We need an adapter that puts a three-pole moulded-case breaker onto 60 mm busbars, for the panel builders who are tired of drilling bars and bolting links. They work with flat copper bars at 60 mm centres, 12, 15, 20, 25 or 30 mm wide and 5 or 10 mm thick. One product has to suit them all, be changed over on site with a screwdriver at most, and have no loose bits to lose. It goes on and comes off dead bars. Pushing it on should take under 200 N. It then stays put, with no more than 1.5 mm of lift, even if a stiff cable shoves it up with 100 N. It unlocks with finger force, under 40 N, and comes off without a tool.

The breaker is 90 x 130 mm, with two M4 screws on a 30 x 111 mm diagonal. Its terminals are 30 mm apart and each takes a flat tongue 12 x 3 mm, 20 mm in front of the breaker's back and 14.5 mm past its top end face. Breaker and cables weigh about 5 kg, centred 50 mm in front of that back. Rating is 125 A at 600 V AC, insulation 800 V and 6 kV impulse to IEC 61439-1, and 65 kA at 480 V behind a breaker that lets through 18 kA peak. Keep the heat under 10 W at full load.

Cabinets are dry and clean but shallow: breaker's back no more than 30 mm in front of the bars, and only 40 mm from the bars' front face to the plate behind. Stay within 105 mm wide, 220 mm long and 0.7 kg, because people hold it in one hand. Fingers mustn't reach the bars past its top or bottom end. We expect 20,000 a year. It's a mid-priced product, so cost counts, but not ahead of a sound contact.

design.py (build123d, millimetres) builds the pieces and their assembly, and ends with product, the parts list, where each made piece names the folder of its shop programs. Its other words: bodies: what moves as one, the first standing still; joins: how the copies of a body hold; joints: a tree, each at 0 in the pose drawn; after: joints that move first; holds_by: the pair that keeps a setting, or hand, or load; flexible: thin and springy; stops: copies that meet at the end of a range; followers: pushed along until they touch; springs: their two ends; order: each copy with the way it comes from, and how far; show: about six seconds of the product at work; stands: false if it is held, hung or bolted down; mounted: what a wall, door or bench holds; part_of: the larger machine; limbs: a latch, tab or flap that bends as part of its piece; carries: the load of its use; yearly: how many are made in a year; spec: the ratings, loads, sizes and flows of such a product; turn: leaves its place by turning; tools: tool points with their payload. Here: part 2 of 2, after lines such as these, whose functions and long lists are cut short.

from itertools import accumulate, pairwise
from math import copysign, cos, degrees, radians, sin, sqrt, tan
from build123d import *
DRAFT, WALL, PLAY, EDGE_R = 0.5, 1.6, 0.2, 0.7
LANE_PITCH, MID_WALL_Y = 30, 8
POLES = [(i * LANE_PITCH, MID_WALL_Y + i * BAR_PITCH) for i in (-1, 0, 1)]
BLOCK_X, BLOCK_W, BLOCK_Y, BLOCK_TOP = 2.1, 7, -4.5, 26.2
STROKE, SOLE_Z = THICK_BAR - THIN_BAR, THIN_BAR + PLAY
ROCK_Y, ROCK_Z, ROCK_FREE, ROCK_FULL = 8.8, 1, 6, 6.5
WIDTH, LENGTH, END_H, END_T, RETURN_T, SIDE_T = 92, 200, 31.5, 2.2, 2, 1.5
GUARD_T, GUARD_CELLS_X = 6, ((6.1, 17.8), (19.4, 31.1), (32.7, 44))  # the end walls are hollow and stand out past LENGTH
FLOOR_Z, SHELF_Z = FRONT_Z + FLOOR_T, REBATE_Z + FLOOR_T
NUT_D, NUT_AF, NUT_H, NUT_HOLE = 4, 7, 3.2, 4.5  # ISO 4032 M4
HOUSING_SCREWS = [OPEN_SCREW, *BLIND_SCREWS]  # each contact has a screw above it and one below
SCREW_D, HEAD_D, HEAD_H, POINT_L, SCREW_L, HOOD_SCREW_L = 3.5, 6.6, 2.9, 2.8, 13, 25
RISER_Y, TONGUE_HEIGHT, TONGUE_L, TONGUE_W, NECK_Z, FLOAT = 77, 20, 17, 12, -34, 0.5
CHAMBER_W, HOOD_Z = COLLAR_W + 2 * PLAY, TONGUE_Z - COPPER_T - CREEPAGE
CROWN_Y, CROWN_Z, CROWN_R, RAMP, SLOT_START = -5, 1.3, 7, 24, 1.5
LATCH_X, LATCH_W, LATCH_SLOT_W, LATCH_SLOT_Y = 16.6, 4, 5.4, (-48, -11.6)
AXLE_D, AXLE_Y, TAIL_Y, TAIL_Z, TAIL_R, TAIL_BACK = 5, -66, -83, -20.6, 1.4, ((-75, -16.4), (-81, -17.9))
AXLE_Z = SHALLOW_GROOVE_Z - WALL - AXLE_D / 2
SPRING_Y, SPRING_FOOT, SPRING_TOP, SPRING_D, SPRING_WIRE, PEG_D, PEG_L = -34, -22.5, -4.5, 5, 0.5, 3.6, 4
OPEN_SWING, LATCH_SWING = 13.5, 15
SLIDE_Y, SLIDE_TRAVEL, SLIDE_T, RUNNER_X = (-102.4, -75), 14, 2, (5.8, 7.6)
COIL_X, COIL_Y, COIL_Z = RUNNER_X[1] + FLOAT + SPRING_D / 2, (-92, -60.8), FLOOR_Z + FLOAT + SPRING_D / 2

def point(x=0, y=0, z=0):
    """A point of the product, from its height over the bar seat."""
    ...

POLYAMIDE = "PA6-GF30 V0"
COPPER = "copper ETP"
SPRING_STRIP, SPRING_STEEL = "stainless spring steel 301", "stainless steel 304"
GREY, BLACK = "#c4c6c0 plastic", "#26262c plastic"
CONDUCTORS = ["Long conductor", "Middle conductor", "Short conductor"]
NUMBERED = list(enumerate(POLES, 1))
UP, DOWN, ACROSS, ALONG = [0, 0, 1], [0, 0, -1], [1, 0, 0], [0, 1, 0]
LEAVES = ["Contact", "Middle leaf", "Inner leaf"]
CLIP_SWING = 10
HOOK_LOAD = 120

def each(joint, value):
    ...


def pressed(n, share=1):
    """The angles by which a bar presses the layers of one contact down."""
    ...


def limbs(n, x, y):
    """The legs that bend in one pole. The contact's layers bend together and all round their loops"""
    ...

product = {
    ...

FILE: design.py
    "pieces": {
        "Housing": {"folder": "housing", "material": POLYAMIDE, "finish": GREY},
        "Base": {"folder": "base", "material": POLYAMIDE, "finish": GREY},
        "Terminal hood": {"folder": "hood", "material": POLYAMIDE, "finish": GREY},
        "Thickness block": {"folder": "block", "material": POLYAMIDE, "finish": BLACK},
        "Latch": {"folder": "latch", "material": POLYAMIDE, "finish": BLACK},
        "Release slide": {"folder": "release_slide", "material": POLYAMIDE, "finish": BLACK},
        # The crowns are silvered and greased
        **{name: {"folder": name.lower().replace(" ", "_"), "material": COPPER, "finish": "copper"} for name in LEAVES},
        "Backing spring": {"folder": "backing_spring", "material": SPRING_STRIP, "finish": "stainless steel", "flexible": True},
        "Detent spring": {"folder": "detent_spring", "material": SPRING_STRIP, "finish": "stainless steel", "flexible": True},
        "Latch spring": {"folder": "latch_spring", "material": SPRING_STEEL, "finish": "stainless steel"},
        "Return spring": {"folder": "return_spring", "material": SPRING_STEEL, "finish": "stainless steel"},
        **{name: {"folder": name.lower().replace(" ", "_"), "material": COPPER, "finish": "tin"} for name in CONDUCTORS},
        "Breaker nut": {"bought": f"ISO4032 M{NUT_D}"},
        "Housing screw": {"bought": f"TAPPING {SCREW_D}x{SCREW_L}"},
        "Hood screw": {"bought": f"TAPPING {SCREW_D}x{HOOD_SCREW_L}"},
    },
    "bodies": {"frame": ["Housing-1", "Base-1"], "latch": ["Latch-1"], "release": ["Release slide-1"],
               **{f"block{n}": [f"Thickness block-{n}", f"Detent spring-{n}"] for n, _ in NUMBERED}},
    # One ultrasonic weld goes through each lap, which lies in the open beyond the contact's tip
    "joins": [*[[*pair, "weld"] for n, name in enumerate(CONDUCTORS, 1) for pair in pairwise([*[f"{leaf}-{n}" for leaf in LEAVES], f"{name}-1"])],
              *[[f"Detent spring-{n}", f"Thickness block-{n}", "press"] for n, _ in NUMBERED]],
    "joints": [
        {"name": "release", "type": "slide", "on": "frame", "moves": "release", "at": point(LATCH_X, MID_WALL_Y + TAIL_Y, FLOOR_Z),
         "axis": ALONG, "range": [0, SLIDE_TRAVEL]},
        {"name": "latch", "type": "hinge", "on": "frame", "moves": "latch", "at": point(LATCH_X, MID_WALL_Y + AXLE_Y, AXLE_Z),
         "axis": [-1, 0, 0], "range": [0, LATCH_SWING]},
        # A block is rocked and then slid; its detent spring bends as it rocks, not before
        *[{"name": f"block{n}", "type": "turn-slide", "on": "frame", "moves": f"block{n}", "at": point(x + BLOCK_X, y + ROCK_Y, ROCK_Z),
           "axis": UP, "about": ACROSS, "range": {"slide": [-PLAY, STROKE], "turn": [0, ROCK_FULL]},
           "after": {f"detent{n}": CLIP_SWING, f"block{n}.turn": ROCK_FREE}, "holds_by": [f"Thickness block-{n}", "Base-1"]} for n, (x, y) in NUMBERED],
    ],
    "stops": [*[{"joint": "release", "at": at, "between": ["Release slide-1", "Housing-1"]} for at in (0, SLIDE_TRAVEL)],
              *[{"joint": f"block{n}.slide", "at": at, "between": [f"Thickness block-{n}", f"{stop}-1"]}
                for n, name in enumerate(CONDUCTORS, 1) for at, stop in ((-PLAY, name), (STROKE, "Base"))]],
    "limbs": [limb for n, pole in NUMBERED for limb in limbs(n, *pole)],
    "followers": [{"joint": "latch", "between": ["Latch-1", "Release slide-1"], "toward": -1}],
    "springs": [{"copy": "Latch spring-1", "from": ["frame", point(LATCH_X, MID_WALL_Y + SPRING_Y, SPRING_FOOT)],
                 "to": ["latch", point(LATCH_X, MID_WALL_Y + SPRING_Y, SPRING_TOP)]},
                {"copy": "Return spring-1", "from": ["frame", point(LATCH_X + COIL_X, MID_WALL_Y + COIL_Y[1], COIL_Z)],
                 "to": ["release", point(LATCH_X + COIL_X, MID_WALL_Y + COIL_Y[0], COIL_Z)]}],
    "order": [
        {"put": ["Housing-1"]},
        {"put": ["Breaker nut-1", "Breaker nut-2", "Latch spring-1"], "from": UP, "travel": 60},
        {"put": ["Release slide-1"], "from": UP, "travel": 70},
        {"put": ["Return spring-1"], "from": UP, "travel": 60},
        {"put": ["Latch-1"], "from": UP, "travel": 60},
        *[step for n, name in enumerate(CONDUCTORS, 1) for step in (
            {"group": f"pole{n}", "steps": [
                {"put": [f"Contact-{n}"]},
                *[{"put": [copy], "from": ACROSS, "travel": 20} for copy in (f"Middle leaf-{n}", f"Inner leaf-{n}", f"{name}-1", f"Backing spring-{n}")]]},
            {"put": [f"@pole{n}"], "path": [[0, TONGUE_L - PLAY, 0], [0, 0, 90]]})],
        {"group": "rear", "steps": [{"put": ["Base-1"]}, *[step for n, _ in NUMBERED for step in (
            {"group": f"setting{n}", "steps": [{"put": [f"Thickness block-{n}"]}, {"put": [f"Detent spring-{n}"], "from": [0, -1, 0], "travel": 10}]},
            {"put": [f"@setting{n}"], "from": DOWN, "travel": 50})]]},
        {"put": ["@rear"], "from": UP, "travel": 60},
        {"put": [f"Housing screw-{n + 1}" for n in range(len(HOUSING_SCREWS))], "from": DOWN, "travel": 20},
        {"put": ["Terminal hood-1"], "from": DOWN, "travel": 30},
        {"put": ["Hood screw-1", "Hood screw-2"], "from": DOWN, "travel": 62},
    ],
    "show": [
        {"move": each("block{}.turn", ROCK_FREE) | each("detent{}", CLIP_SWING * ROCK_FREE / ROCK_FULL), "seconds": 0.4},
        {"move": each("block{}.slide", STROKE), "seconds": 1},
        {"move": each("block{}.turn", 0) | each("detent{}", 0), "seconds": 0.4},
        {"move": {"release": SLIDE_TRAVEL}, "seconds": 0.9},
        {"move": pressed(1) | pressed(2) | pressed(3), "seconds": 0.7},
        {"move": {"release": 0}, "seconds": 0.5},
        {"move": {"release": SLIDE_TRAVEL}, "seconds": 1},
        {"move": pressed(1, 0) | pressed(2, 0) | pressed(3, 0), "seconds": 0.6},
        {"move": {"release": 0}, "seconds": 0.6},
    ],
    "carries": [{"on": ["Breaker nut-1", "Breaker nut-2"], "newtons": 50, "way": [0, -1, 0]}],  # breaker and cables
    "spec": {
        "volts": 600, "amps": 125, "hz": 60, "bil_kv": 6, "watts_lost": 9, "cooling": "AN", "grams": 580,
        "ka": 65, "let_through_peak_ka": 18,  # a conditional rating, at 480 V with a current-limiting breaker
        "size": [LENGTH + 2 * GUARD_T, WIDTH, END_H - HOOD_Z],
        "mates": [*[["Base-1", "60 mm busbar seat", point(x, y + CROWN_Y), UP] for x, y in POLES],
                  *[[f"{name}-1", "box terminal tongue"] for name in CONDUCTORS],
                  ["Breaker nut-1", "M4"], ["Breaker nut-2", "M4"]],
        # It is first slid 11 mm along y, out of its hooks, and then pulled
        "swap": {"pull": DOWN, "grip": "Housing-1", "release": "release", "live": False, "tools": False},
        "work": [{"drive": "release", "by": "finger", "out": "latch", "travel": OPEN_SWING}],
        "loads": [*[{"on": f"Thickness block-{n}", "newtons": HOOK_LOAD, "way": UP, "at": point(x + BLOCK_X, y + CROWN_Y, SOLE_Z)}
                    for n, (x, y) in NUMBERED],
                  {"joint": "release", "newtons": 40}],
    },
    "stands": False,
    "mounted": ["Base-1"],  # it hangs on the base's stops, and blocks and contacts grip the bars
    "part_of": "60 mm busbar system",
}
